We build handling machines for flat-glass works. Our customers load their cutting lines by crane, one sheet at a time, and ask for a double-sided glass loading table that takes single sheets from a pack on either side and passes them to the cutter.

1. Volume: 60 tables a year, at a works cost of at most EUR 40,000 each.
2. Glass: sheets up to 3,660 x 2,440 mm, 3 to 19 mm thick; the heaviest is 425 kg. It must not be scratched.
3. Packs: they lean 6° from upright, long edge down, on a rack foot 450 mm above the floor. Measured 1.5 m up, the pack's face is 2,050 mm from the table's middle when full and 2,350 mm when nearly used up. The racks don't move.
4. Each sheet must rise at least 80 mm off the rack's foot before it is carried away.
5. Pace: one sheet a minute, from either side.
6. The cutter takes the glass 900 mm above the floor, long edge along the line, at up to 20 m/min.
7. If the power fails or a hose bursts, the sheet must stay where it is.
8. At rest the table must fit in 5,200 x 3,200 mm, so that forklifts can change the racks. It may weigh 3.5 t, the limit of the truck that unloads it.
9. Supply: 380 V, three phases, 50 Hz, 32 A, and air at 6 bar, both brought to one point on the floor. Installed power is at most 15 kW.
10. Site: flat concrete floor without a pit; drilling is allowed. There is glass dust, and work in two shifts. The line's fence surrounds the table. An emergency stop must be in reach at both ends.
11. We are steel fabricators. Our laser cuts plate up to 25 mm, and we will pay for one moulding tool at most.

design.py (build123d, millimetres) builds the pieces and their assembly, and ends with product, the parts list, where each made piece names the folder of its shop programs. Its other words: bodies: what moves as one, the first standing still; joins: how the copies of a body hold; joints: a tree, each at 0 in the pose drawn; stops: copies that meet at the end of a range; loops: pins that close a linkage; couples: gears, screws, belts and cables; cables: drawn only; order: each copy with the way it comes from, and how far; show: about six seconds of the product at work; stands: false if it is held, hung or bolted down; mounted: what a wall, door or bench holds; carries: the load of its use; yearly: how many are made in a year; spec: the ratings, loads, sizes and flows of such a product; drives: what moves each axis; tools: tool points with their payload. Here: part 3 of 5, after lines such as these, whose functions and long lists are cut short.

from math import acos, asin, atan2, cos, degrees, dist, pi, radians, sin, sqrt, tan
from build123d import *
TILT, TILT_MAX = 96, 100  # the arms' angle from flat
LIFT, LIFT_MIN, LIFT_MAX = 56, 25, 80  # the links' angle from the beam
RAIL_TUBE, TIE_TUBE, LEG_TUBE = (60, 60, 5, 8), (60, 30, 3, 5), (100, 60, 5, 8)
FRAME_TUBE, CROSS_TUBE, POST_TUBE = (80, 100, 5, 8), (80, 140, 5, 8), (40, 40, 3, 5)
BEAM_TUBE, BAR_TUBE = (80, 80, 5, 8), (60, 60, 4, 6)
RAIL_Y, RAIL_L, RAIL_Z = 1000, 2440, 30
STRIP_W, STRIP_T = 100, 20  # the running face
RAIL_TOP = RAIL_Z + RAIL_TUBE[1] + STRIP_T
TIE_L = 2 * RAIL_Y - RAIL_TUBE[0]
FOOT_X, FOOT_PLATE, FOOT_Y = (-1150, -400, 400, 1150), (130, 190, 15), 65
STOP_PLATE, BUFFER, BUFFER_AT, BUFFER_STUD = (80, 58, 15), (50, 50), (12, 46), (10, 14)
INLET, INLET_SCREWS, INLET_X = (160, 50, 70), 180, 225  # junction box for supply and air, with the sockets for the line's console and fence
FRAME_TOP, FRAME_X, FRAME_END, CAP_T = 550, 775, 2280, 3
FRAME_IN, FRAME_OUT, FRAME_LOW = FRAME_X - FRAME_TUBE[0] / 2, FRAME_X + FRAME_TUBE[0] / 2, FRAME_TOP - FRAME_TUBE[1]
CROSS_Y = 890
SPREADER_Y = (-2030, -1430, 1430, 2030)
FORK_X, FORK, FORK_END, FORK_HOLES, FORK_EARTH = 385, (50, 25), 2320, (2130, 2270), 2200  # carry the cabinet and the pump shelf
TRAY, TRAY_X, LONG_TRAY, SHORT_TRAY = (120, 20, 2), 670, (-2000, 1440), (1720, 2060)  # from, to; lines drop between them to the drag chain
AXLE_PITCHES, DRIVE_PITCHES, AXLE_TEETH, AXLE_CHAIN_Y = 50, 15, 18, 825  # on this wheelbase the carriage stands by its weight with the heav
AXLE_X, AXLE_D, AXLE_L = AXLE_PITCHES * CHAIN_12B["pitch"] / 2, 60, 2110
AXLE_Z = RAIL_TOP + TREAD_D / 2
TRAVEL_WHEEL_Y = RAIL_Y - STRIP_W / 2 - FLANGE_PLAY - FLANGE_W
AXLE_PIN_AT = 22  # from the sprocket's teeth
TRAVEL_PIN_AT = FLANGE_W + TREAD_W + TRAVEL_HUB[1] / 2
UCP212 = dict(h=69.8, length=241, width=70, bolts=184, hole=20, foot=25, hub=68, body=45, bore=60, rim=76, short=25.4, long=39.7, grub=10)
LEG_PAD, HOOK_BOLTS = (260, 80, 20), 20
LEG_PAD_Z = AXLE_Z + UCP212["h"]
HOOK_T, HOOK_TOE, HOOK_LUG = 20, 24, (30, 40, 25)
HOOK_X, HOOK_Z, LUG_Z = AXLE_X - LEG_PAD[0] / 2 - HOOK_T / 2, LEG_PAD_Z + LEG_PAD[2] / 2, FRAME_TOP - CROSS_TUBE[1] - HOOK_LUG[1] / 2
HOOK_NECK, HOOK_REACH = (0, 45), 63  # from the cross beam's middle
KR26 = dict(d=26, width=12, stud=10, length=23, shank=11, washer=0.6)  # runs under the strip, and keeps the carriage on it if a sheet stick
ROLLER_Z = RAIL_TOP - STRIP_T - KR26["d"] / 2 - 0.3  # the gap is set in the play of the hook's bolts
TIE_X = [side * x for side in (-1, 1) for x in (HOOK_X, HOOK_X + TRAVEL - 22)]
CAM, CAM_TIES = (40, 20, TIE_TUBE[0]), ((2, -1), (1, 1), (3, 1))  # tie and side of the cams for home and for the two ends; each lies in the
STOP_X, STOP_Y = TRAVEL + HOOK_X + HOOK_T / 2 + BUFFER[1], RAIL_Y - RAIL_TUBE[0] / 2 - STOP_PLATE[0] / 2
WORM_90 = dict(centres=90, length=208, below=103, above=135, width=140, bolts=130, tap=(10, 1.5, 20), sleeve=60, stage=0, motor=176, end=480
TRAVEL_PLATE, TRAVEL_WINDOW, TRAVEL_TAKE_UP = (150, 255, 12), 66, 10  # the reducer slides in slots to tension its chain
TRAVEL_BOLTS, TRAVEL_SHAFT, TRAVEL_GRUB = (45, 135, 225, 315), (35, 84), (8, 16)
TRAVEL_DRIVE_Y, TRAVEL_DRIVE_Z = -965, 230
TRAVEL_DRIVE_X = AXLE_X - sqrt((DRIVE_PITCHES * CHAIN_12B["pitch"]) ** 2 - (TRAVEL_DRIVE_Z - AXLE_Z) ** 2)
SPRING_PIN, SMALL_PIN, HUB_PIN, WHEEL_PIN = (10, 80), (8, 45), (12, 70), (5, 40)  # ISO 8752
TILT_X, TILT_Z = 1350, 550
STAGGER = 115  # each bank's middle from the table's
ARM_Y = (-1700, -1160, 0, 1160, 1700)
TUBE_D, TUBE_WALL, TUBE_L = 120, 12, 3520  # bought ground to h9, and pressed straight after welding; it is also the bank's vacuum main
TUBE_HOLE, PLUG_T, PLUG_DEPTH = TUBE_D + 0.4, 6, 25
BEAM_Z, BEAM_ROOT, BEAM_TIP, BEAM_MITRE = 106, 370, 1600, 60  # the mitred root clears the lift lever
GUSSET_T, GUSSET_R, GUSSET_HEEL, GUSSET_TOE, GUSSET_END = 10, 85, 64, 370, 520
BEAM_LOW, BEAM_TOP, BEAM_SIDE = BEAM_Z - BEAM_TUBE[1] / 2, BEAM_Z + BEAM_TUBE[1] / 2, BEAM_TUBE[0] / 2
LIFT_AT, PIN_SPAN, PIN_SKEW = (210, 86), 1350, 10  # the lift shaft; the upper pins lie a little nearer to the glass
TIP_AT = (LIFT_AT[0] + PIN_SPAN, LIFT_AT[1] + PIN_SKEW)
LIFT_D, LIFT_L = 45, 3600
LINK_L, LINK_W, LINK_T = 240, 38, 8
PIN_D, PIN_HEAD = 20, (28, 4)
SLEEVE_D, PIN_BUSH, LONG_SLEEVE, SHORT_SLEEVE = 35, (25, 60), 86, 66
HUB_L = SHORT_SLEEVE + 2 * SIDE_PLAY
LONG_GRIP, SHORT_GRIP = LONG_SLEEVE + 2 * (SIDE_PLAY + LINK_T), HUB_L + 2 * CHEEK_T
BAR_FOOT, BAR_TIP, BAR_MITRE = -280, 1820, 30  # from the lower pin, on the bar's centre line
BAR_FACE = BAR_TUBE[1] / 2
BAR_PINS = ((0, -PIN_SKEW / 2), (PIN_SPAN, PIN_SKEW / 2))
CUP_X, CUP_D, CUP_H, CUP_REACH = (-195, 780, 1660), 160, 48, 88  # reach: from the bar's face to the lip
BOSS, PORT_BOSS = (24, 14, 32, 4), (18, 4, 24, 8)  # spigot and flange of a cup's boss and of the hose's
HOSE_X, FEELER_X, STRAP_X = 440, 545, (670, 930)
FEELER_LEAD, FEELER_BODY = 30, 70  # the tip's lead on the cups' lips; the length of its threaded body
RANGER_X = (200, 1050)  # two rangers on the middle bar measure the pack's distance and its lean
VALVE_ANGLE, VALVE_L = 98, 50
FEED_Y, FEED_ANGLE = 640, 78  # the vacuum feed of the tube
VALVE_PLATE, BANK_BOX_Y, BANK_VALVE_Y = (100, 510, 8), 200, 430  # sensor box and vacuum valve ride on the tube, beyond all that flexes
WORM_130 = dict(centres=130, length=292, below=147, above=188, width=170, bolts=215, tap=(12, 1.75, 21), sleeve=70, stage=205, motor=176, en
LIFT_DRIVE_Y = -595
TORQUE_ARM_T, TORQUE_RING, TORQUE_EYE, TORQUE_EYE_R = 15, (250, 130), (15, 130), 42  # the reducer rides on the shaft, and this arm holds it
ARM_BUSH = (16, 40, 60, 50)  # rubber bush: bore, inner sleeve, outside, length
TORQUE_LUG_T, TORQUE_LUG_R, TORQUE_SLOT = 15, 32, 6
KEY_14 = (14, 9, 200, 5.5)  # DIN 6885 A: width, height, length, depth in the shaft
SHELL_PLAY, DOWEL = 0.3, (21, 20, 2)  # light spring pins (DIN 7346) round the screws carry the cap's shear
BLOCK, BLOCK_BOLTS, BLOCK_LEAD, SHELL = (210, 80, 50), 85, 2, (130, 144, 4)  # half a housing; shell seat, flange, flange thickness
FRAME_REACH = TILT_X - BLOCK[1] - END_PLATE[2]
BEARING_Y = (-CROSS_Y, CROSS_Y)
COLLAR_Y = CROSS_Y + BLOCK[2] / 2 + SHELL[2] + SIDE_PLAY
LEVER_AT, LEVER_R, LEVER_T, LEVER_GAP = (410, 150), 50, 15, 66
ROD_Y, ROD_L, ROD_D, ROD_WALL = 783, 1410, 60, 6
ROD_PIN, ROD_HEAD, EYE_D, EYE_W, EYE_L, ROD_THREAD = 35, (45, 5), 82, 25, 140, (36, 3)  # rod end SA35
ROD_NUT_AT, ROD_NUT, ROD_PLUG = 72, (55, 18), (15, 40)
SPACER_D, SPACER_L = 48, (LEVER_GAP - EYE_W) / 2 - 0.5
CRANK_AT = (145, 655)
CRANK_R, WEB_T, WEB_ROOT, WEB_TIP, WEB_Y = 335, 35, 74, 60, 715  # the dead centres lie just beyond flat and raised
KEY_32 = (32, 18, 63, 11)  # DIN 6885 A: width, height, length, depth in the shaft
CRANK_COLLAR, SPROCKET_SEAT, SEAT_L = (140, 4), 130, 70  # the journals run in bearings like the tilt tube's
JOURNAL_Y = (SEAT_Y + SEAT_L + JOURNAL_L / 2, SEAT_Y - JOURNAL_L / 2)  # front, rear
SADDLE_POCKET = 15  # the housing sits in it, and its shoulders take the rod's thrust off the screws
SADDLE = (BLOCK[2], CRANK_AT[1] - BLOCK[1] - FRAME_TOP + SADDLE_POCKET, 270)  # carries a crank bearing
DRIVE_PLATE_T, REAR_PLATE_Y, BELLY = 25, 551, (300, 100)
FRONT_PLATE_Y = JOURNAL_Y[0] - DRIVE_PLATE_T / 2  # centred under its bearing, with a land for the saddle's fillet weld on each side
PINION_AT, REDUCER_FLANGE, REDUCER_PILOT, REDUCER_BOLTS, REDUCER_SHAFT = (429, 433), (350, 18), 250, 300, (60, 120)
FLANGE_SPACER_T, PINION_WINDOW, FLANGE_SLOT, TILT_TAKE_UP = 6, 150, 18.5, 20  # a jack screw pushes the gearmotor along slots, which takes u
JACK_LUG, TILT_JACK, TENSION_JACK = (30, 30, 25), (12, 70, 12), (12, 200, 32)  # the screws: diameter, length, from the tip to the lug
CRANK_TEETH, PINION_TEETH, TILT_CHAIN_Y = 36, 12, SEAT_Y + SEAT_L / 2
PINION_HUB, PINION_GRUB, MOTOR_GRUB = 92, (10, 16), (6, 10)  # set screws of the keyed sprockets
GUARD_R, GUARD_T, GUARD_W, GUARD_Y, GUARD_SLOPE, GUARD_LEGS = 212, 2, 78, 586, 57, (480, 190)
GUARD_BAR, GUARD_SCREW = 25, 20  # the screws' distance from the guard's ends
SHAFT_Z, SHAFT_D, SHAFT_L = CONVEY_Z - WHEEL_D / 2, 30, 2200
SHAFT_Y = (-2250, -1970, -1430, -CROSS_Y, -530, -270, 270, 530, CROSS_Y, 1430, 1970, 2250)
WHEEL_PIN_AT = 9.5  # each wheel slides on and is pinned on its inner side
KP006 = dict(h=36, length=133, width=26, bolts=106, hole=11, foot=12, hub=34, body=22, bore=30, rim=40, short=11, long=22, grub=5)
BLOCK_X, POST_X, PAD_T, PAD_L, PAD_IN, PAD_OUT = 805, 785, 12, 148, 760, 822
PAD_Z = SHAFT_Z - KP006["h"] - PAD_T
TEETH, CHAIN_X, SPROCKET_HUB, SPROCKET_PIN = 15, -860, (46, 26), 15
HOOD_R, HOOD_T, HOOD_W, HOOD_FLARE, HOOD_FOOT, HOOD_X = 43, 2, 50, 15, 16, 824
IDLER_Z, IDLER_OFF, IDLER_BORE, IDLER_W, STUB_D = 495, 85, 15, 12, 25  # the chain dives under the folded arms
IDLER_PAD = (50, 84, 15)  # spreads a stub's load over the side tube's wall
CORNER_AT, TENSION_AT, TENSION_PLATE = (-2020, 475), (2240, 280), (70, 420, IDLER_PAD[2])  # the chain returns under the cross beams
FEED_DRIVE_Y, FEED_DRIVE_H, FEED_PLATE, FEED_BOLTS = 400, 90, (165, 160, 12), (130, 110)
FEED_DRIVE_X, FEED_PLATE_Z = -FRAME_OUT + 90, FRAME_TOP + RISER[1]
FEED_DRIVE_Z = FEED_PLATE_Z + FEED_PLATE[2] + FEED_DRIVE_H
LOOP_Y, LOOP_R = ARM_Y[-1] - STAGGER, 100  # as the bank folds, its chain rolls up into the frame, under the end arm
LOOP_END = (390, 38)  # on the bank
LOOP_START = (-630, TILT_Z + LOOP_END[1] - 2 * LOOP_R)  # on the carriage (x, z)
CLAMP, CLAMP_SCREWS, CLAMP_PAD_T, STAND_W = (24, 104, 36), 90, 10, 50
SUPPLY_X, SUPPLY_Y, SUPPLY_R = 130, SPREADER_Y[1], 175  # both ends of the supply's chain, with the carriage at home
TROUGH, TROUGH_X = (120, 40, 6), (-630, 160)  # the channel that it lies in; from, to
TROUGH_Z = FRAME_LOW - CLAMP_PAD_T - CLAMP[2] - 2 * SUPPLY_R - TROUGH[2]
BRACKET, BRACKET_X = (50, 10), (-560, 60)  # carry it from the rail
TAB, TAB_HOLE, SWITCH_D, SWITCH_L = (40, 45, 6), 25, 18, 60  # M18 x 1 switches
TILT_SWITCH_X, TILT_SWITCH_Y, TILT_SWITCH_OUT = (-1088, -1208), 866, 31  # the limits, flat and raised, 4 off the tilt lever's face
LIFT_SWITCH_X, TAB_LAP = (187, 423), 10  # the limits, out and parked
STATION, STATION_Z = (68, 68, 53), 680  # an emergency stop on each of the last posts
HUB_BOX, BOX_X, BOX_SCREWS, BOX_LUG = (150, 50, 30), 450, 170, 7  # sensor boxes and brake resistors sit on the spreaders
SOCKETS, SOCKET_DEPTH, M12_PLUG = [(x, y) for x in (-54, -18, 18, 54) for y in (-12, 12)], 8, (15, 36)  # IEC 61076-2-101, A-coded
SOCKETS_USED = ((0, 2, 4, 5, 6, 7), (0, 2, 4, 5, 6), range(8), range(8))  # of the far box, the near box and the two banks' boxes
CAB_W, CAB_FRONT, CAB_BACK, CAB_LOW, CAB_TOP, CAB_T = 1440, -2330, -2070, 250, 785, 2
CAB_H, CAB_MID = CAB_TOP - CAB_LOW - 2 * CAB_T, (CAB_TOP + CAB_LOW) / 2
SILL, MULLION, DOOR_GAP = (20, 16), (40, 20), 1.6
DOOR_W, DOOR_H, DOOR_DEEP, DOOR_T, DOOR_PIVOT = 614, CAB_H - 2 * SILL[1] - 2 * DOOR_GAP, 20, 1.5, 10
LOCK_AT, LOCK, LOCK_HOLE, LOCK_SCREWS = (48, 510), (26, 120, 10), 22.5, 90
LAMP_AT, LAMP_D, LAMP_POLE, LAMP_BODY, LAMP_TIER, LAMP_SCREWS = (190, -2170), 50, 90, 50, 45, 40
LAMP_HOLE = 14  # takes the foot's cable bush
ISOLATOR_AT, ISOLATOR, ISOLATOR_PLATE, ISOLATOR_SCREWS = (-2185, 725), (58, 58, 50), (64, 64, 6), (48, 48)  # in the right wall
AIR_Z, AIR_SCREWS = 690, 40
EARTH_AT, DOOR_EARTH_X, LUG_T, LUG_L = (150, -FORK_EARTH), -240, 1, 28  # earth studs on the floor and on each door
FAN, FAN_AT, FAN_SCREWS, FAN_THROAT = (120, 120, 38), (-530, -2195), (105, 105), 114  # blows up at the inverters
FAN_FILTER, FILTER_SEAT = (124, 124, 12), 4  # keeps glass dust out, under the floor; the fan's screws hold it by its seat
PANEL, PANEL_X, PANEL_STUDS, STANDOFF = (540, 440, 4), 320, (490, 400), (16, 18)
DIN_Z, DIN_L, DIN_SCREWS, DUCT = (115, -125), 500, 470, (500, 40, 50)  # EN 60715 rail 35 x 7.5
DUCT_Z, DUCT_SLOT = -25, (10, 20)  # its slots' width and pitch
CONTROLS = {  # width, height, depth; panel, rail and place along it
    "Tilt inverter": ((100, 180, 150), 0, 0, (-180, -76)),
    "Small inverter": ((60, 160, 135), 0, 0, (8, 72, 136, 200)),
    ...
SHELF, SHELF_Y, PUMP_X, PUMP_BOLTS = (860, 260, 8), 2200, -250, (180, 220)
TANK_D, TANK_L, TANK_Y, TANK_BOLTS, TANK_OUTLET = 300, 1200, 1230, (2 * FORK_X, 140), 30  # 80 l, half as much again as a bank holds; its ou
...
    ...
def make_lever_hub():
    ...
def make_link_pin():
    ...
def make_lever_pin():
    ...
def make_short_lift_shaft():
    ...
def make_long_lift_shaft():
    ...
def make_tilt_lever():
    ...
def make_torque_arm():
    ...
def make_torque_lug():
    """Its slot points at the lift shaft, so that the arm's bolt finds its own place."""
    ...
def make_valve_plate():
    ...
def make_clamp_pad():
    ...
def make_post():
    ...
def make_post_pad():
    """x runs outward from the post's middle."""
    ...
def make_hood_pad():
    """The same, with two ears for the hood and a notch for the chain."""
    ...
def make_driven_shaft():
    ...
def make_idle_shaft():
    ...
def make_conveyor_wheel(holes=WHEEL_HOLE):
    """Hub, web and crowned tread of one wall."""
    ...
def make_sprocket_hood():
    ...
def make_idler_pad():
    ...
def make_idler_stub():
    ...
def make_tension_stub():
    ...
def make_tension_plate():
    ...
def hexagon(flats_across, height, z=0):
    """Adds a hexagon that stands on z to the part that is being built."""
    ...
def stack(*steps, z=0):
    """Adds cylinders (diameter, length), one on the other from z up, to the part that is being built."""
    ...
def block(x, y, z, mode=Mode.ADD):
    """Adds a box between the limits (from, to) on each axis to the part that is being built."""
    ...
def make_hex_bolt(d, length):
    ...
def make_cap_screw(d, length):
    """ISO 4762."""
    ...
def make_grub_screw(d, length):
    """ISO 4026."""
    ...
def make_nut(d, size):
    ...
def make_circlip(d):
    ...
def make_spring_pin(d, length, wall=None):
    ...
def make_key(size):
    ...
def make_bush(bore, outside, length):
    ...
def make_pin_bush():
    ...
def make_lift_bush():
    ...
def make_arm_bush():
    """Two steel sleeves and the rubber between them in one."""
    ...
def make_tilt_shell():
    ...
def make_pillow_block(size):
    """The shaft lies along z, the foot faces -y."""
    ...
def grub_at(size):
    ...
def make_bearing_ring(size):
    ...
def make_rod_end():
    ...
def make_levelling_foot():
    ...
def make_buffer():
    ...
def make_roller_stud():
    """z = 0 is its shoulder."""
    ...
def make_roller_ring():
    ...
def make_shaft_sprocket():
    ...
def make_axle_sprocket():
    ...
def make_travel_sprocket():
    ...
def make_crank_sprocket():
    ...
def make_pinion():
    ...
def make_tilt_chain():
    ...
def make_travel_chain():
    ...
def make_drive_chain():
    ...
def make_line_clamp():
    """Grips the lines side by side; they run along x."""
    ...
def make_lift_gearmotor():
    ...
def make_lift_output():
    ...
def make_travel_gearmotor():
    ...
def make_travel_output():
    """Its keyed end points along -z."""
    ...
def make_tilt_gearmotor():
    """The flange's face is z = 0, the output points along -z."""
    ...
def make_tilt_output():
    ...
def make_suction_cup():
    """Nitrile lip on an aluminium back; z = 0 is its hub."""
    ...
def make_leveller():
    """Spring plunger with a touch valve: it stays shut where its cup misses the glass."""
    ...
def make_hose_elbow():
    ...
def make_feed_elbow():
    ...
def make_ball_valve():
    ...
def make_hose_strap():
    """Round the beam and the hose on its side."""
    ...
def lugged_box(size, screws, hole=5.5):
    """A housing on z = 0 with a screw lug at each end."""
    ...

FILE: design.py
def make_air_unit():
    """Filter and regulator on their bracket, which lies on z = 0; y is up."""
    with BuildPart() as unit:
        block((-30, 30), (-12, 12), (0, 10))
        block((-24, 24), (-45, -5), (8, 56))
        with Locations(Plane((0, -110, 32), z_dir=Y)):
            Cylinder(19, 70, align=UP)
            Cylinder(15, 135, align=UP)
        drill([((x, 0, 0), Z, 5, 10) for x, _ in pair(AIR_SCREWS)])
    return unit.part


# ================================================================ bought: electrics
def make_proximity_switch():
    """Its face is z = 0."""
    with BuildPart() as switch:
        stack((SWITCH_D, SWITCH_L - 10), (12, 10))
    return switch.part


FEELER_ROD = CUP_REACH + FEELER_LEAD + BAR_FACE - 20


def make_feeler():
    with BuildPart() as switch:
        stack((14, 12), (6, FEELER_ROD - 12), (SWITCH_D, FEELER_BODY), (12, 8), z=-FEELER_ROD)
    return switch.part


def make_inlet_box():
    with BuildPart() as box:
        add(lugged_box(INLET, INLET_SCREWS))
        with Locations((-64, 0, INLET[2]), (-38, 0, INLET[2])):  # sockets for the line's console and for its fence
            Cylinder(11, 16, align=UP)
    return box.part


def make_brake_resistor():
    return lugged_box(HUB_BOX, BOX_SCREWS)


def make_earth_stud():
    with BuildPart() as stud:
        stack((10, 1), (6, 9))
    return stud.part


def make_earth_lug():
    """Its barrel points along +x."""
    with BuildPart() as lug:
        with BuildSketch():
            Circle(6)
            Rectangle(LUG_L, 5, align=(Align.MIN, Align.CENTER))
            pierce([(0, 0)], 6.4)
        extrude(amount=LUG_T)
        with Locations(Plane((LUG_L, 0, 3), z_dir=-X)):
            Cylinder(3, LUG_L / 2, align=UP)
    return lug.part


def make_sensor_box():
    with BuildPart() as box:
        add(lugged_box(HUB_BOX, BOX_SCREWS))
        drill([((x, y, HUB_BOX[2]), -Z, 12, SOCKET_DEPTH + 2) for x, y in SOCKETS])
    return box.part


def make_sensor_plug():
    """Coupling nut, grip and bend relief; z = 0 is the face of its socket."""
    d, length = M12_PLUG
    with BuildPart() as plug:
        stack((12, SOCKET_DEPTH), (d, 10), (d - 3, length - 20), (9, 10), z=-SOCKET_DEPTH)
        drill([((0, 0, length), -Z, 5, 10)])
    return plug.part


def make_din_rail():
    with BuildPart() as rail:
        with BuildSketch(Plane.YZ):
            Polygon((-13.5, 0), (13.5, 0), (13.5, 6.5), (17.5, 6.5), (17.5, 7.5), (12.5, 7.5), (12.5, 1), (-12.5, 1), (-12.5, 7.5), (-17.5, 7.5), (-17.5, 6.5), (-13.5, 6.5), align=None)
        extrude(amount=DIN_L / 2, both=True)
        drill([((x, 0, 0), Z, 4.5, 1) for x, _ in pair(DIN_SCREWS)])
    return rail.part


def make_wire_duct():
    length, width, height = DUCT
    with BuildPart() as duct:
        Box(*DUCT, align=UP)
        block((-length / 2, length / 2), (1.5 - width / 2, width / 2 - 1.5), (1.5, height), Mode.SUBTRACT)
        with Locations((0, 0, 6)), GridLocations(DUCT_SLOT[1], 0, length // DUCT_SLOT[1], 1):
            Box(DUCT_SLOT[0], width, height, align=UP, mode=Mode.SUBTRACT)
        drill([((x, 0, 0), Z, 4.5, 2) for x, _ in pair(DIN_SCREWS)])
    return duct.part


def make_control(name):
    """A unit that snaps on a 35 mm rail; z = 0 is the panel's face."""
    w, h, deep = CONTROLS[name][0]
    with BuildPart() as unit:
        block((-w / 2, w / 2), (-h / 2, h / 2), (3, 0.7 * deep))  # the steps carry its terminals
        block((-w / 2, w / 2), (-0.3 * h, 0.3 * h), (3, deep))
        block((-w / 2, w / 2), (-17.5, 17.5), (6.5, 7.5), Mode.SUBTRACT)
        block((-w / 2, w / 2), (-17, 17), (3, 6.5), Mode.SUBTRACT)
        block((-0.3 * w, 0.3 * w), (0, 0.2 * h), (deep - 1, deep), Mode.SUBTRACT)  # display or legend
        if "inverter" in name:
            with Locations((0, 0, 30)), GridLocations(8, 0, w // 8 - 1, 1):  # heat sink
                Box(5, h, 36, align=UP, mode=Mode.SUBTRACT)
    return unit.part


def make_cabinet_fan():
    """Frame, hub and blades in one."""
    with BuildPart() as fan:
        with BuildSketch():
            RectangleRounded(*FAN[:2], 6)
            Circle(FAN_THROAT / 2, mode=Mode.SUBTRACT)
            Circle(20)
            with PolarLocations(FAN_THROAT / 4 + 1, 7):
                Rectangle(FAN_THROAT / 2, 3)
            pierce(FAN_HOLES, 5)
        extrude(amount=FAN[2])
    return fan.part


def make_fan_filter():
    """Frame, mat and snap-off cover in one; it hangs from z = 0, and its corners leave the screws free."""
    with BuildPart() as guard:
        with BuildSketch():
            RectangleRounded(*FAN_FILTER[:2], 6)
            pierce(FAN_HOLES, 5.5)
        extrude(amount=-FAN_FILTER[2])
        drill([((*at, -FAN_FILTER[2]), Z, 10, FAN_FILTER[2] - FILTER_SEAT) for at in FAN_HOLES])
        with BuildSketch(Plane.XY.offset(-FAN_FILTER[2])):  # the cover's slots
            with GridLocations(0, 10, 1, 9):
                Rectangle(90, 6)
        extrude(amount=3, mode=Mode.SUBTRACT)
    return guard.part


def make_cable_gland():
    with BuildPart() as gland:
        stack((25, 10), (27, 26), z=-10)
        hexagon(29, 6)
        Hole(8.5)
    return gland.part


def make_key_switch():
    with BuildPart() as switch:
        stack((20, 32), (22, 14), (30, 8), (20, 8), z=-46)
        block((-1, 1), (-9, 9), (16, 32))
    return switch.part


def make_emergency_stop():
    with BuildPart() as switch:
        stack((20, 32), (22, 14), (29.5, 11), (18, 9), (40, 19), z=-46)
        fillet(switch.edges().group_by(Axis.Z)[-1], 9)
    return switch.part


def make_stop_station():
    return lugged_box(STATION, CLAMP_SCREWS, 6.6)


def make_station_button():
    with BuildPart() as button:
        stack((29.5, 11), (18, 9), (40, 19))
        fillet(button.edges().group_by(Axis.Z)[-1], 9)
    return button.part


def make_isolator():
    """Its contacts lie behind the wall, whose outside is z = 0."""
    with BuildPart() as switch:
        with Locations((0, 0, -CAB_T)):
            Box(*ISOLATOR, align=DOWN)
        drill([((x, y, -CAB_T), -Z, 4, 12) for x, y in grid(ISOLATOR_SCREWS)])
    return switch.part


def make_isolator_handle():
    with BuildPart() as handle:
        add(plate(ISOLATOR_PLATE, 5, (grid(ISOLATOR_SCREWS), 4.5)))
        stack((10, CAB_T), (46, 18), z=-CAB_T)
        block((-6, 6), (-23, 23), (18, 34))
        drill([((-6, 12, 26), X, 8, 12)])  # for a padlock
    return handle.part


def make_lamp_stand():
    with BuildPart() as stand:
        stack((LAMP_HOLE - 0.4, 2 * CAB_T), (LAMP_SCREWS + 16, 14), (22, LAMP_POLE - 14), (LAMP_D, LAMP_BODY), (16, 3 * LAMP_TIER), z=-2 * CAB_T)
        drill([((x, 0, 0), Z, 5, 12) for x, _ in pair(LAMP_SCREWS)] + [((0, 0, -2 * CAB_T), Z, 7, LAMP_POLE)])
    return stand.part


def make_lamp_tier():
    return make_bush(16, LAMP_D, LAMP_TIER)


def make_lock_plate():
    with BuildPart() as escutcheon:
        with BuildSketch():
            RectangleRounded(*LOCK[:2], 5)
        extrude(amount=LOCK[2])
        Cylinder(11, 24, align=DOWN)
        Hole(6 + RUN)
        drill([((0, y, 0), Z, 5, LOCK[2] - 1) for y, _ in pair(LOCK_SCREWS)])
    return escutcheon.part


LOCK_DEPTH = DOOR_DEEP + MULLION[1]


def make_lock_handle():
    with BuildPart() as handle:
        stack((12, LOCK_DEPTH + LOCK[2] + 0.2), z=-LOCK_DEPTH)
        with BuildSketch(Plane.XY.offset(LOCK[2] + 0.2)):
            with Locations((0, -22)):
                SlotOverall(66, 18, rotation=90)
        extrude(amount=8)
        with Locations((0, 0, -LOCK_DEPTH)):  # drives the tongue
            Box(8, 8, 3.8, align=DOWN)
        drill([((0, 0, -LOCK_DEPTH - 3.8), Z, 6, 14)])
    return handle.part


def make_lock_tongue():
    with BuildPart() as tongue:
        with BuildSketch():
            with Locations((-17, 0)):
                SlotOverall(54, 20)
            Rectangle(8.1, 8.1, mode=Mode.SUBTRACT)
        extrude(amount=-4)
    return tongue.part


def make_door_magnet():
    with BuildPart() as magnet:
        stack((5, 10), (CATCH_D, DOOR_DEEP - DOOR_T), z=-10)
    return magnet.part


def make_door_pin():
    with BuildPart() as pin:
        Cylinder(3, 26, align=UP)
    return pin.part


# ================================================================ places
def pointing(at, way, x_dir=None):
    return Location(Plane(Vector(at), x_dir=x_dir, z_dir=way))


def upright(point, y, angle=0):
    """The piece's x and y lie in the x-z plane, turned by angle; its z points to -y."""
    return Pos(point[0], y, point[1]) * Rot(90, 0, 0) * Rot(0, 0, angle)


def across(at, way=1):
    """The piece's z lies along x, its y points up."""
    return pointing(at, X * way, Y * way)


def radial(r, angle, y, x_dir):
    u, v = polar(1, angle)
    return pointing((r * u, y, r * v), (u, 0, v), x_dir)


def within(frames, *places):
    return [frame * place for frame in frames for place in places]


def spots(points, z=0):
    return [Pos(x, y, z) for x, y in points]


FLIP = Rot(0, 180, 0)
HALVES = [Rot(0, 0, 0), Rot(0, 0, 180)]  # left, right
BANKS = within(HALVES, Pos(-TILT_X, -STAGGER, TILT_Z) * Rot(0, -TILT, 0))
ARMS = within(BANKS, *[Pos(0, y, 0) for y in ARM_Y])
BARS = within(ARMS, Pos(LOWER_PIN[0], 0, LOWER_PIN[1] - BAR_PINS[0][1]))
MIDDLE = [2, 7]  # the middle arms
CUPS = within(BARS, *[Pos(x, 0, BAR_FACE) for x in CUP_X])
LIFT_DRIVES = within(BANKS, upright(LIFT_AT, LIFT_DRIVE_Y))
LIFT_OUTPUTS = within(LIFT_DRIVES, Rot(0, 0, LIFT))
TORQUE_ARM_Y = LIFT_DRIVE_Y + WORM_130["width"] / 2 + TORQUE_ARM_T
ARM_BUSHES = within(BANKS, pointing((TORQUE_EYE[0], TORQUE_ARM_Y - TORQUE_ARM_T / 2, TORQUE_EYE[1]), Y))
TORQUE_LUG_Y = TORQUE_ARM_Y + (ARM_BUSH[3] - TORQUE_ARM_T) / 2 + TORQUE_LUG_T
VALVE_PLATES = within(BANKS, Pos(0, 0, TUBE_D / 2))
LEVER_PINS = within(ARMS, pointing((LOWER_PIN[0], -SHORT_GRIP / 2, LOWER_PIN[1]), Y))
LINK_PINS = within(ARMS, *[pointing((u, -LONG_GRIP / 2, v), Y) for u, v in (TIP_AT, UPPER_PIN)])
VALVES = within(ARMS, radial(TUBE_D / 2, VALVE_ANGLE, 0, (*polar(1, VALVE_ANGLE + 90)[:1], 0, polar(1, VALVE_ANGLE + 90)[1])))
VALVE_ELBOWS = within(ARMS, radial(TUBE_D / 2 + VALVE_L, VALVE_ANGLE, 0, Y))
BAR_PORTS = within(BARS, pointing((HOSE_X, BAR_TUBE[0] / 2, 0), Y, -Z))
BAR_ELBOWS = within(BAR_PORTS, Pos(0, 0, PORT_BOSS[3]))
FEED_ELBOWS = within(BANKS, radial(TUBE_D / 2, FEED_ANGLE, FEED_Y, -Y))
TILT_BEARINGS = within(HALVES, *[Pos(-TILT_X, y, TILT_Z) for y in BEARING_Y])
CRANK_BEARINGS = within(HALVES, *[Pos(CRANK_AT[0], y, CRANK_AT[1]) * Rot(0, 90, 0) for y in JOURNAL_Y])
BEARINGS = TILT_BEARINGS + CRANK_BEARINGS  # the foot of each faces its +x
CLAMPS = [place for half, bank in zip(HALVES, BANKS)
          for place in (half * Pos(LOOP_START[0], LOOP_Y, LOOP_START[1] - CLAMP[2] / 2), bank * Pos(LOOP_END[0], ARM_Y[-1], LOOP_END[1] + CLAMP[2] / 2) * FLIP)]
CLAMPS += [Pos(SUPPLY_X, SUPPLY_Y, FRAME_LOW - CLAMP_PAD_T) * FLIP, Pos(SUPPLY_X, SUPPLY_Y, TROUGH_Z + TROUGH[2])]  # the supply's chain
DRAG_CHAINS = within(HALVES, upright((0, 0), LOOP_Y))
BEARING_HALVES = within(BEARINGS, *[upright((0, 0), BLOCK[2] / 2, angle) for angle in (-90, 90)])

CRANKS = within(HALVES, upright(CRANK_AT, WEB_Y, CRANK_ANGLE))
CRANK_PINS = within(HALVES, pointing((CRANK_PIN[0], WEB_Y + WEB_T, CRANK_PIN[1]), Y))
RODS = within(HALVES, upright(CRANK_PIN, ROD_Y, heading(CRANK_PIN, LEVER_PIN)))
ROD_ENDS = within(RODS, Pos(), Pos(ROD_L, 0, 0) * Rot(0, 0, 180))
ROD_PINS = within(HALVES, pointing((LEVER_PIN[0], ROD_Y - LEVER_GAP / 2 - LEVER_T, LEVER_PIN[1]), Y))
TILT_DRIVES = within(HALVES, upright(PINION_AT, REAR_PLATE_Y - FLANGE_SPACER_T))
FLANGE_NUTS = within(TILT_DRIVES, *[at * FLIP for at in spots(REDUCER_HOLES, -FLANGE_SPACER_T - DRIVE_PLATE_T)])
TILT_JACKS = within(HALVES, across((PINION_AT[0] - REDUCER_FLANGE[0] / 2, REAR_PLATE_Y - JACK_LUG[0] / 2, PINION_AT[1]), -1))  # at the screws' tips
PINIONS = within(HALVES, upright(PINION_AT, TILT_CHAIN_Y))
GUARDS = within(HALVES, Pos(CRANK_AT[0], GUARD_Y, CRANK_AT[1]) * Rot(0, GUARD_SLOPE - 180, 0) * Pos(-GUARD_LEGS[0], 0, -GUARD_R - GUARD_T))
GUARD_SEATS = within(GUARDS, *[on_flat(GUARD_STEPS, GUARD_T, *hole[:3]) for hole in GUARD_HOLES])

FEET = within(HALVES, *[Pos(x, -RAIL_Y, 0) for x in FOOT_X])
STOPS = within(HALVES, *[across((x, -STOP_Y, RAIL_Z)) for x in (-STOP_X - STOP_PLATE[2], STOP_X)])
BUFFERS = within(HALVES, *[across((side * STOP_X, BUFFER_AT[0] - STOP_Y, RAIL_Z + BUFFER_AT[1]), -side) for side in SIDES])
INLET_AT = pointing((INLET_X, -RAIL_Y - RAIL_TUBE[0] / 2, RAIL_Z + RAIL_TUBE[1] / 2), -Y, X)
CORNERS = [(half, side) for half in HALVES for side in SIDES]  # near left, near right, far right, far left
LEGS = [half * Pos(side * AXLE_X, -CROSS_Y, 0) for half, side in CORNERS]
LEG_PADS = [leg * Pos(0, 0, LEG_PAD_Z) * Rot(0, 0, 90 - 90 * side) for leg, (_, side) in zip(LEGS, CORNERS)]
HOOKS = [half * across((side * HOOK_X + HOOK_T / 2, -CROSS_Y, 0), -1) for half, side in CORNERS]
ROLLERS = within(HOOKS, pointing((HOOK_REACH, ROLLER_Z, HOOK_T / 2), X))
LUG_AT = (-LEG_PAD[0] / 2, 0, LUG_Z - LEG_PAD_Z)
AXLE_SPROCKETS = [upright((x, AXLE_Z), AXLE_CHAIN_Y) for x in (AXLE_X, -AXLE_X)] + [upright((AXLE_X, AXLE_Z), -AXLE_CHAIN_Y) * FLIP]
AXLE_RINGS = within(LEGS, upright((0, AXLE_Z), 0, -90))
TRAVEL_WHEELS = within(LEGS, upright((0, AXLE_Z), CROSS_Y - TRAVEL_WHEEL_Y))
TRAVEL_OUTPUT, TRAVEL_SPROCKET = [upright((TRAVEL_DRIVE_X, TRAVEL_DRIVE_Z), y) for y in (TRAVEL_DRIVE_Y, -AXLE_CHAIN_Y)]
TRAVEL_DRIVE = TRAVEL_OUTPUT * FLIP
TRAVEL_SEATS = within([TRAVEL_DRIVE], *spots(TRAVEL_HOLES, WORM_90["width"] / 2 + TRAVEL_PLATE[2]))

POSTS = [(side, y) for y in SHAFT_Y for side in SIDES]
PADS = [Pos(side * POST_X, y, PAD_Z) * Rot(0, 0, 90 - 90 * side) for side, y in POSTS]
HOODED = range(2, len(POSTS), 2)  # the left posts of the driven shafts
BLOCKS = [across((side * BLOCK_X, y, SHAFT_Z), -side) for side, y in POSTS]
WHEELS = [across((x, y, SHAFT_Z), -SIDES[x > 0]) for k, y in enumerate(SHAFT_Y) for x in wheel_x(k)]
SPROCKETS = [across((CHAIN_X, y, SHAFT_Z)) for y in SHAFT_Y[1:]]
STUBS_AT = [(y, IDLER_Z) for y in IDLER_Y] + [CORNER_AT]

STUBS = [across((-FRAME_OUT - IDLER_PAD[2], y, z), -1) for y, z in [*STUBS_AT, TENSION_AT]]
TENSIONER = across((-FRAME_OUT, *TENSION_AT), -1)
JACKS = TILT_JACKS + [Pos(-FRAME_OUT - TENSION_PLATE[2] - JACK_LUG[0] / 2, TENSION_AT[0], TENSION_AT[1] + STUB_D / 2)]
JACK_LUGS = [jack * Pos(0, 0, gap) for jack, gap in zip(JACKS, (TILT_JACK[2], TILT_JACK[2], TENSION_JACK[2]))]
IDLERS_AT = [(CHAIN_X, y, z) for y, z in [*STUBS_AT, TENSION_AT]]
FEED_DRIVE = across((FEED_DRIVE_X, FEED_DRIVE_Y, FEED_DRIVE_Z))
MOTOR_SPROCKET = across((CHAIN_X, FEED_DRIVE_Y, FEED_DRIVE_Z))
MOTOR_PLATE = Pos(FEED_DRIVE_X, FEED_DRIVE_Y, FEED_PLATE_Z)

TILT_TABS = within(HALVES, *[pointing((x, TILT_SWITCH_Y, FRAME_TOP), Y, -X) for x in TILT_SWITCH_X])
LIFT_TABS = within([ARMS[k] for k in MIDDLE], *[pointing((u, BEAM_SIDE + GUSSET_T, BEAM_TOP - TAB_LAP), Y, -X) for u in LIFT_SWITCH_X])
TRAVEL_TABS = [half * Pos(side * HOOK_X, -CROSS_Y, RAIL_Z + TIE_TUBE[1] + CAM[1] + 25) for half, side in CORNERS[1:]]  # home, and the two ends
CAMS = [across((TIE_X[tie] - CAM[2] / 2, side * (CROSS_Y - TAB_HOLE), RAIL_Z + TIE_TUBE[1] + CAM[1] / 2)) for tie, side in CAM_TIES]
BAR_TABS = within([BARS[k] for k in MIDDLE], *[pointing((x, -BAR_TUBE[0] / 2, -TAB[2] / 2), Z, -X) for x in (FEELER_X, *RANGER_X)])
EYE_TAB = Pos(0, SPREADER_Y[3] + 20, PAD_Z + 2)
TABS = TILT_TABS + LIFT_TABS + TRAVEL_TABS + BAR_TABS + [EYE_TAB]
SWITCHES = within(TILT_TABS, Pos(0, TAB_HOLE, -TILT_SWITCH_OUT)) + within(LIFT_TABS, Pos(0, TAB_HOLE, 2 - GUSSET_T)) + within(TRAVEL_TABS, Pos(0, TAB_HOLE, -22))
FEELERS = within(BAR_TABS[::3], Pos(0, TAB_HOLE, 23) * FLIP)
RANGERS = within([tab for k, tab in enumerate(BAR_TABS) if k % 3], Pos(0, TAB_HOLE, 40) * FLIP)
EYE = EYE_TAB * Pos(0, TAB_HOLE, 40) * FLIP
STATIONS = [pointing((side * POST_X, SHAFT_Y[-1] + POST_TUBE[1] / 2 + CLAMP_PAD_T, STATION_Z), Y, X) for side in SIDES]
SENSOR_BOXES = within(HALVES, Pos(-BOX_X, SPREADER_Y[2], FRAME_TOP)) + within(VALVE_PLATES, Pos(0, BANK_BOX_Y, VALVE_PLATE[2]) * Rot(0, 0, 90))
SENSOR_PLUGS = [box * Pos(*SOCKETS[k], HUB_BOX[2]) for box, used in zip(SENSOR_BOXES, SOCKETS_USED) for k in used]
VACUUM_VALVES = within(VALVE_PLATES, Pos(0, BANK_VALVE_Y, VALVE_PLATE[2]) * Rot(0, 0, 90))
RESISTORS = [Pos(side * BOX_X, SPREADER_Y[0], FRAME_TOP) for side in SIDES]
PUMP, TANK = Pos(PUMP_X, SHELF_Y, CAB_LOW + SHELF[2]), Pos(0, TANK_Y, CAB_LOW)

CABINET = pointing((0, CAB_BACK - CAB_T, SHELL_Z), -Y, X) * on_flat(SHELL_STEPS, CAB_T, 2, BACK_FLAT / 2, 0).inverse()
INSIDE = [CABINET * on_flat(SHELL_STEPS, CAB_T, *hole[:3]) for hole in FITTING_HOLES]  # key, stop, two for the air unit, glands
OUTSIDE = within(INSIDE, Pos(0, 0, -CAB_T) * FLIP)
AIR_UNIT = OUTSIDE[2] * Pos(-AIR_SCREWS / 2, 0, 0)
ISOLATOR_PLACE = pointing((CAB_W / 2, *ISOLATOR_AT), X, Y)
DOORS = [pointing((side * (DOOR_GAP + DOOR_W) / 2, CAB_FRONT, CAB_MID), Y, X * -side) for side in SIDES]
EARTH_STUDS = [door * Pos(DOOR_EARTH_X, 0, DOOR_T) * Rot(0, 0, -90 * side) for door, side in zip(DOORS, SIDES)] + [Pos(*EARTH_AT, SHELL_Z)]
EARTH_LUGS = within(EARTH_STUDS, Pos(0, 0, 1)) + [Pos(FORK_X, -FORK_EARTH, SHELL_Z) * Rot(0, 0, 180)]  # doors, cabinet, frame
LOCK_PLACE = pointing((LOCK_AT[0], CAB_FRONT, LOCK_AT[1]), -Y, X)
LAMP, CABINET_FAN = Pos(*LAMP_AT, CAB_TOP), Pos(*FAN_AT, SHELL_Z)
PANELS = [pointing((side * PANEL_X, CAB_BACK - CAB_T - STANDOFF[1], CAB_MID), -Y, X) for side in SIDES]
PANEL_FACES = within(PANELS, Pos(0, 0, PANEL[2]))


def control_places(name):
    _, panel, rail, places = CONTROLS[name]
    return [PANEL_FACES[panel] * Pos(x, DIN_Z[rail], 0) for x in places]


def copies(piece, places):
    return [place * piece for place in places]


if __name__ == "__main__":
    assembly = Compound(children=[
        # base
        *copies(make_rail_beam(), within(HALVES, across((-RAIL_L / 2, -RAIL_Y, RAIL_Z + RAIL_TUBE[1] / 2)))),  # Rail beam
        *copies(make_rail_strip(), within(HALVES, across((-RAIL_L / 2, -RAIL_Y, RAIL_TOP - STRIP_T / 2)))),  # Rail strip
        *copies(make_base_tie(), [pointing((x, -TIE_L / 2, RAIL_Z + TIE_TUBE[1] / 2), Y, X) for x in TIE_X]),  # Base tie
        *copies(make_foot_plate(), within(FEET, Pos(0, 0, RAIL_Z - FOOT_PLATE[2]))),  # Foot plate
        *copies(make_levelling_foot(), within(FEET, *spots(FOOT_HOLES))),  # Levelling foot
        *copies(make_nut(16, NUT[16]), within(FEET, *spots(FOOT_HOLES, RAIL_Z))),  # Foot nut
        *copies(make_stop_plate(), STOPS),  # Stop plate
        *copies(make_switch_cam(), CAMS),  # Switch cam
        *copies(make_trough_bracket(), [pointing((x, SUPPLY_Y - TROUGH[0] / 2, TROUGH_Z - BRACKET[1] / 2), Y, X) for x in BRACKET_X]),  # Trough bracket
        across((TROUGH_X[0], SUPPLY_Y, TROUGH_Z)) * make_chain_trough(),  # Chain trough-1
        *copies(make_buffer(), BUFFERS),  # Buffer
        INLET_AT * make_inlet_box(),  # Supply box-1
        *copies(make_cap_screw(5, 12), [INLET_AT * at for at in spots(pair(INLET_SCREWS), BOX_LUG)] + within(SENSOR_BOXES + VACUUM_VALVES + RESISTORS, *spots(pair(BOX_SCREWS), BOX_LUG))),  # Box screw
        # carriage frame
        *copies(make_cross_beam(), within(HALVES, pointing((-FRAME_REACH, -CROSS_Y, FRAME_TOP - CROSS_TUBE[1] / 2), X, -Y))),  # Cross beam
        *copies(make_middle_side_tube(), within(HALVES, pointing((-FRAME_X, -SIDE_MIDDLE_L / 2, FRAME_TOP - FRAME_TUBE[1] / 2), Y, X))),  # Middle side tube
        *copies(make_end_side_tube(), [half * pointing((side * FRAME_X, CAP_T - FRAME_END, FRAME_TOP - FRAME_TUBE[1] / 2), Y, X) for half, side in CORNERS]),  # End side tube
        *copies(make_side_cap(), [half * upright((side * FRAME_X, FRAME_TOP - FRAME_TUBE[1] / 2), CAP_T - FRAME_END) for half, side in CORNERS]),  # Side cap
        *copies(make_spreader(), [across((-FRAME_IN, y, FRAME_TOP - FRAME_TUBE[1] / 2)) for y in SPREADER_Y]),  # Spreader
        *copies(make_end_plate(), within(TILT_BEARINGS, across((BLOCK[1], 0, 0)))),  # End plate
        *copies(make_hanger(), [half * Pos(side * FORK_X, SPREADER_Y[0], CAB_LOW) for half, side in CORNERS] + [Pos(side * FORK_X, SPREADER_Y[2] - POST_TUBE[1] / 2, CAB_LOW) for side in SIDES]),  # Hanger
        *copies(make_fork(), [half * pointing((side * FORK_X, -FORK_START, CAB_LOW - FORK[1] / 2), -Y, X) for half, side in CORNERS]),  # Fork
        *copies(make_tank_bar(), [pointing((side * FORK_X, SPREADER_Y[2], CAB_LOW - FORK[1] / 2), -Y, X) for side in SIDES]),  # Tank bar
        *copies(make_cable_tray(), within(HALVES, pointing((-TRAY_X, LONG_TRAY[0], FRAME_TOP), Y, -X))),  # Cable tray
        *copies(make_short_tray(), within(HALVES, pointing((-TRAY_X, SHORT_TRAY[0], FRAME_TOP), Y, -X))),  # Short tray
        # travel gear
        *copies(make_leg(), within(LEGS, Pos(0, 0, LEG_PAD_Z + LEG_PAD[2]))),  # Leg
        *copies(make_leg_pad(), LEG_PADS),  # Leg pad
        *copies(make_hook(), HOOKS),  # Hook
        *copies(make_hook_lug(), within(LEG_PADS, pointing(LUG_AT, X, Y))),  # Hook lug
        *copies(make_hex_bolt(10, 35), within(LEG_PADS, *[pointing(Vector(at) - X * HOOK_T, -X) for at, *_ in [*HOOK_TAPS, [LUG_AT]]])),  # Hook bolt
        *copies(make_roller_stud(), ROLLERS),  # Roller stud
        *copies(make_roller_ring(), within(ROLLERS, Pos(0, 0, KR26["washer"] + 0.1))),  # Roller ring
        *copies(make_pillow_block(UCP212), within(LEGS, upright((0, AXLE_Z), 0, 180))),  # Axle block
        *copies(make_bearing_ring(UCP212), AXLE_RINGS),  # Axle ring
        *copies(make_grub_screw(10, 8), within(AXLE_RINGS, pointing((UCP212["rim"] / 2, 0, grub_at(UCP212)), X))),  # Axle grub screw
        *copies(make_bush(*WASHER[16]), within(LEG_PADS, *[at * FLIP for at in spots(pair(UCP212["bolts"]), -UCP212["foot"])])),  # Axle washer
        *copies(make_hex_bolt(16, 50), within(LEG_PADS, *[at * FLIP for at in spots(pair(UCP212["bolts"]), -UCP212["foot"] - WASHER[16][2])])),  # Axle bolt
        *copies(make_axle(), [upright((x, AXLE_Z), 0) for x in (AXLE_X, -AXLE_X)]),  # Axle
        *copies(make_travel_wheel(), TRAVEL_WHEELS),  # Travel wheel
        *copies(make_axle_sprocket(), AXLE_SPROCKETS),  # Axle sprocket
        upright((0, 0), AXLE_CHAIN_Y) * make_travel_chain(),  # Travel chain-1
        TRAVEL_DRIVE * Pos(0, 0, WORM_90["width"] / 2) * make_travel_plate(),  # Travel plate-1
        TRAVEL_DRIVE * make_travel_gearmotor(),  # Travel gearmotor-1
        TRAVEL_OUTPUT * make_travel_output(),  # Travel output-1
        TRAVEL_SPROCKET * make_travel_sprocket(),  # Travel sprocket-1
        TRAVEL_SPROCKET * pointing((0, TRAVEL_SHAFT[0] / 2 + TRAVEL_GRUB[1], AXLE_PIN_AT), Y) * make_grub_screw(*TRAVEL_GRUB),  # Travel grub screw-1
        upright((0, 0), -AXLE_CHAIN_Y) * make_drive_chain(),  # Drive chain-1
        *copies(make_bush(*WASHER[10]), TRAVEL_SEATS),  # Travel washer
        *copies(make_hex_bolt(10, 30), within(TRAVEL_SEATS, Pos(0, 0, WASHER[10][2]))),  # Travel bolt
        *copies(make_spring_pin(*SPRING_PIN), within(TRAVEL_WHEELS, pointing((0, 0, TRAVEL_PIN_AT), Y))),  # Spring pin
        *copies(make_spring_pin(*SPRING_PIN), within(AXLE_SPROCKETS, pointing((0, 0, AXLE_PIN_AT), Y))),  # Axle pin
        *copies(make_front_drive_plate(), within(HALVES, upright((0, 0), FRONT_PLATE_Y + DRIVE_PLATE_T))),  # Front drive plate
        *copies(make_rear_drive_plate(), within(HALVES, upright((0, 0), REAR_PLATE_Y + DRIVE_PLATE_T))),  # Rear drive plate
        *copies(make_bearing_saddle(), within(CRANK_BEARINGS, pointing((BLOCK[1] + SADDLE[1] / 2 - SADDLE_POCKET, 0, 0), Z, Y))),  # Bearing saddle
        *copies(make_jack_lug(), JACK_LUGS),  # Jack lug
        *copies(make_hex_bolt(*TILT_JACK[:2]), within(TILT_JACKS, Pos(0, 0, TILT_JACK[1]))),  # Jack screw
        *copies(make_nut(12, NUT[12]), within(JACK_LUGS, Pos(0, 0, JACK_LUG[2]))),  # Jack nut
        *copies(make_flange_spacer(), within(TILT_DRIVES, Pos(0, 0, -FLANGE_SPACER_T))),  # Flange spacer
        *copies(make_tilt_gearmotor(), TILT_DRIVES),  # Tilt gearmotor
        *copies(make_tilt_output(), TILT_DRIVES),  # Tilt output
        *copies(make_hex_bolt(16, 70), within(TILT_DRIVES, *spots(REDUCER_HOLES, REDUCER_FLANGE[1]))),  # Flange bolt
        *copies(make_bush(*WASHER[16]), FLANGE_NUTS),  # Flange washer
        *copies(make_nut(16, NUT[16]), within(FLANGE_NUTS, Pos(0, 0, WASHER[16][2]))),  # Flange nut
        *copies(make_pinion(), PINIONS),  # Pinion
        *copies(make_grub_screw(*PINION_GRUB), within(PINIONS, pointing((0, REDUCER_SHAFT[0] / 2 + PINION_GRUB[1], 0), Y))),  # Pinion grub screw
        *copies(make_crank_sprocket(), within(CRANKS, Pos(0, 0, CRANK_KEY_AT))),  # Crank sprocket
        *copies(make_tilt_chain(), within(HALVES, upright((0, 0), TILT_CHAIN_Y))),  # Tilt chain
        *copies(make_crank_shaft(), CRANKS),  # Crank shaft
        *copies(make_key(KEY_32), within(CRANKS, *[pointing((side * (SPROCKET_SEAT / 2 - KEY_32[3]), 0, CRANK_KEY_AT), X * side, Z) for side in SIDES])),  # Crank key
        *copies(make_crank_web(), within(CRANKS, Pos(0, 0, -WEB_T))),  # Crank web
        *copies(make_crank_pin(), CRANK_PINS),  # Crank pin
        *copies(make_chain_guard(), GUARDS),  # Chain guard
        *copies(make_guard_bar(), within(GUARD_SEATS, pointing((0, GUARD_W / 2 - GUARD_BAR_L, GUARD_BAR / 2), Y, -Z))),  # Guard bar
        *copies(make_hex_bolt(8, 20), within(GUARD_SEATS, Pos(0, 0, -GUARD_T) * FLIP)),  # Guard bolt
        *copies(make_rod_tube(), within(RODS, across((ROD_TUBE_AT, 0, 0)))),  # Rod tube
        *copies(make_rod_plug(), within(ROD_ENDS, across((ROD_TUBE_AT - ROD_PLUG[0], 0, 0)))),  # Rod plug
        *copies(make_nut(ROD_THREAD[0], ROD_NUT), within(ROD_ENDS, across((ROD_NUT_AT, 0, 0)))),  # Rod nut
        *copies(make_rod_end(), ROD_ENDS),  # Rod end
        *copies(make_rod_pin(), ROD_PINS),  # Rod pin
        *copies(make_rod_spacer(), within(ROD_PINS, Pos(0, 0, LEVER_T), Pos(0, 0, LEVER_T + LEVER_GAP - SPACER_L))),  # Rod spacer
        *copies(make_circlip(ROD_PIN), within(CRANK_PINS, Pos(0, 0, PIN_SHOULDER + EYE_W + 0.45)) + within(ROD_PINS, Pos(0, 0, LEVER_GAP + 2 * LEVER_T + FORK_PLAY + 0.05))),  # Rod circlip
        *copies(make_bearing_half(), BEARING_HALVES),  # Bearing half
        *copies(make_tilt_shell(), BEARING_HALVES),  # Bearing shell
        *copies(make_spring_pin(*DOWEL), within(BEARINGS, *[across((0, 0, z)) for _, z in END_PLATE_HOLES])),  # Bearing dowel
        *copies(make_cap_screw(16, 180), within(BEARINGS, *[pointing((-BLOCK[1], 0, z), -X) for _, z in END_PLATE_HOLES])),  # Bearing screw
        # banks
        *copies(make_tilt_tube(), within(BANKS, upright((0, 0), 0))),  # Tilt tube
        *copies(make_tube_plug(), within(BANKS, *[pointing((0, side * (TUBE_L / 2 - PLUG_DEPTH), 0), Y * -side) for side in SIDES])),  # Tube plug
        *copies(make_tube_collar(), within(BANKS, *[pointing((0, STAGGER + side * COLLAR_Y, 0), Y * side) for side in SIDES])),  # Tube collar
        *copies(make_tilt_lever(), within(BANKS, *[upright((0, 0), STAGGER + ROD_Y + y) for y in (-LEVER_GAP / 2, LEVER_GAP / 2 + LEVER_T)])),  # Tilt lever
        *copies(make_root_plate(), within(ARMS, upright((0, 0), -BEAM_SIDE), upright((0, 0), BEAM_SIDE + GUSSET_T))),  # Root plate
        *copies(make_beam(), within(ARMS, Pos(0, 0, BEAM_Z))),  # Beam
        *copies(make_beam_cap(), within(ARMS, across((BEAM_TIP, 0, BEAM_Z)))),  # Beam cap
        *copies(make_long_sleeve(), within(ARMS, *[upright(at, LONG_SLEEVE / 2) for at in (TIP_AT, UPPER_PIN)])),  # Long sleeve
        *copies(make_short_sleeve(), within(ARMS, upright(LOWER_PIN, SHORT_SLEEVE / 2))),  # Short sleeve
        *copies(make_pin_bush(), within(ARMS, *[upright(at, PIN_BUSH[1] / 2) for at in (TIP_AT, UPPER_PIN, LOWER_PIN)])),  # Pin bush
        *copies(make_lift_bush(), within(ARMS, *[pointing((LIFT_AT[0], side * (BEAM_SIDE + GUSSET_T), LIFT_AT[1]), Y * side) for side in SIDES])),  # Lift bush
        *copies(make_short_lift_shaft(), within(BANKS, upright(LIFT_AT, lift_shaft(-1)[1], LIFT))),  # Short lift shaft
        *copies(make_long_lift_shaft(), within(BANKS, upright(LIFT_AT, lift_shaft(1)[1], LIFT))),  # Long lift shaft
        *copies(make_key(KEY_14), within(LIFT_OUTPUTS, pointing((LIFT_D / 2 - KEY_14[3], 0, 0), X, Z))),  # Lift key
        *copies(make_spring_pin(*HUB_PIN), within(ARMS, upright(LIFT_AT, 0, LIFT) * pointing((0, 0, 0), Y))),  # Hub pin
        *copies(make_lever_hub(), within(ARMS, upright(LIFT_AT, HUB_L / 2, LIFT))),  # Lever hub
        *copies(make_lever_cheek(), within(ARMS, upright(LIFT_AT, -HUB_L / 2, LIFT), upright(LIFT_AT, SHORT_GRIP / 2, LIFT))),  # Lever cheek
        *copies(make_lever_pin(), LEVER_PINS),  # Lever pin
        *copies(make_link(), within(ARMS, upright(TIP_AT, LINK_T - LONG_GRIP / 2, LIFT), upright(TIP_AT, LONG_GRIP / 2, LIFT))),  # Link
        *copies(make_link_pin(), LINK_PINS),  # Link pin
        *copies(make_circlip(PIN_D), within(LEVER_PINS, Pos(0, 0, SHORT_GRIP + FORK_PLAY + 0.05)) + within(LINK_PINS, Pos(0, 0, LONG_GRIP + 0.05))),  # Pin circlip
        *copies(make_torque_lug(), within(BANKS, upright((0, 0), TORQUE_LUG_Y))),  # Torque lug
        *copies(make_torque_arm(), within(BANKS, upright((0, 0), TORQUE_ARM_Y))),  # Torque arm
        *copies(make_arm_bush(), ARM_BUSHES),  # Arm bush
        *copies(make_bush(*WASHER[16]), within(ARM_BUSHES, Pos(0, 0, ARM_BUSH[3] / 2 + TORQUE_LUG_T))),  # Arm washer
        *copies(make_hex_bolt(16, 90), within(ARM_BUSHES, Pos(0, 0, ARM_BUSH[3] / 2 + TORQUE_LUG_T + WASHER[16][2]))),  # Arm bolt
        *copies(make_nut(16, NUT[16]), within(ARM_BUSHES, Pos(0, 0, -ARM_BUSH[3] / 2) * FLIP)),  # Arm nut
        *copies(make_lift_gearmotor(), LIFT_DRIVES),  # Lift gearmotor
        *copies(make_lift_output(), LIFT_OUTPUTS),  # Lift output
        *copies(make_hex_bolt(12, 35), within(BANKS, *[pointing((u, TORQUE_ARM_Y, v), Y) for u, v in TORQUE_ARM_HOLES])),  # Lift bolt
        *copies(make_cup_bar(), BARS),  # Cup bar
        *copies(make_bar_cap(), within(BARS, *[pointing((x, 0, 0), (side * cos(radians(BAR_MITRE)), 0, -sin(radians(BAR_MITRE))), Y) for side, x in zip(SIDES, (BAR_FOOT, BAR_TIP))])),  # Bar cap
        *copies(make_cup_boss(), CUPS),  # Cup boss
        *copies(make_port_boss(), BAR_PORTS),  # Port boss
        *copies(make_leveller(), within(CUPS, Pos(0, 0, BOSS[3]))),  # Leveller
        *copies(make_suction_cup(), within(CUPS, Pos(0, 0, CUP_REACH - CUP_H))),  # Suction cup
        *copies(make_ball_valve(), VALVES),  # Ball valve
        *copies(make_hose_elbow(), VALVE_ELBOWS + BAR_ELBOWS),  # Hose elbow

        *copies(make_feed_elbow(), FEED_ELBOWS),  # Feed elbow
        *copies(make_valve_plate(), VALVE_PLATES),  # Valve plate
        *copies(make_hose_strap(), within(ARMS, *[across((u, 0, BEAM_Z)) for u in STRAP_X])),  # Hose strap
        *copies(make_line_clamp(), CLAMPS),  # Line clamp
        *copies(make_clamp_stand(), within(HALVES, across((LOOP_START[0] - CLAMP_PAD_T / 2, 0, 0)))),  # Clamp stand
        *copies(make_clamp_pad(), within(CLAMPS[:-1] + STATIONS, Pos(0, 0, -CLAMP_PAD_T))),  # Clamp pad
        *copies(make_cap_screw(6, 45), within(CLAMPS, *spots(CLAMP_HOLES, CLAMP[2]))),  # Pad screw
        # conveyor
        *copies(make_post(), [Pos(side * POST_X, y, FRAME_TOP) for side, y in POSTS]),  # Post
        *copies(make_post_pad(), [pad for k, pad in enumerate(PADS) if k not in HOODED]),  # Post pad
        *copies(make_hood_pad(), [PADS[k] for k in HOODED]),  # Hood pad
        *copies(make_pillow_block(KP006), BLOCKS),  # Shaft block
        *copies(make_bearing_ring(KP006), within(BLOCKS, Rot(0, 0, 90))),  # Shaft ring
        *copies(make_grub_screw(5, 5), within(BLOCKS, pointing((0, KP006["rim"] / 2, grub_at(KP006)), Y))),  # Shaft grub screw
        *copies(make_hex_bolt(10, 25), within(PADS, *spots(PAD_HOLES, PAD_T + KP006["foot"]))),  # Block bolt
        across((0, SHAFT_Y[0], SHAFT_Z)) * make_idle_shaft(),  # Idle shaft-1
        *copies(make_driven_shaft(), [across((0, y, SHAFT_Z)) for y in SHAFT_Y[1:]]),  # Driven shaft
        *copies(make_conveyor_wheel(), WHEELS),  # Conveyor wheel
        *copies(make_spring_pin(*WHEEL_PIN), within(WHEELS, pointing((0, 0, WHEEL_PIN_AT), Y))),  # Wheel pin
        *copies(make_shaft_sprocket(), SPROCKETS),  # Shaft sprocket
        *copies(make_spring_pin(*SMALL_PIN), within(SPROCKETS, pointing((0, 0, SPROCKET_PIN), Y))),  # Sprocket pin
        *copies(make_sprocket_hood(), [Pos(-HOOD_X, y - HOOD_HALF, PAD_Z + PAD_T) * Rot(0, 0, 90) for y in SHAFT_Y[1:]]),  # Sprocket hood
        *copies(make_cap_screw(6, 12), within([PADS[k] for k in HOODED], *spots(HOOD_PAD_HOLES, PAD_T + HOOD_T))),  # Hood screw
        *copies(make_idler_pad(), [across((-FRAME_OUT, y, FRAME_TOP - FRAME_TUBE[1] / 2), -1) for y, _ in STUBS_AT]),  # Idler pad
        *copies(make_idler_stub(), STUBS[:-1]),  # Idler stub
        TENSIONER * make_tension_plate(),  # Tension plate-1
        STUBS[-1] * make_tension_stub(),  # Tension stub-1
        TENSIONER * FLIP * make_bush(*WASHER[12]),  # Tension washer-1
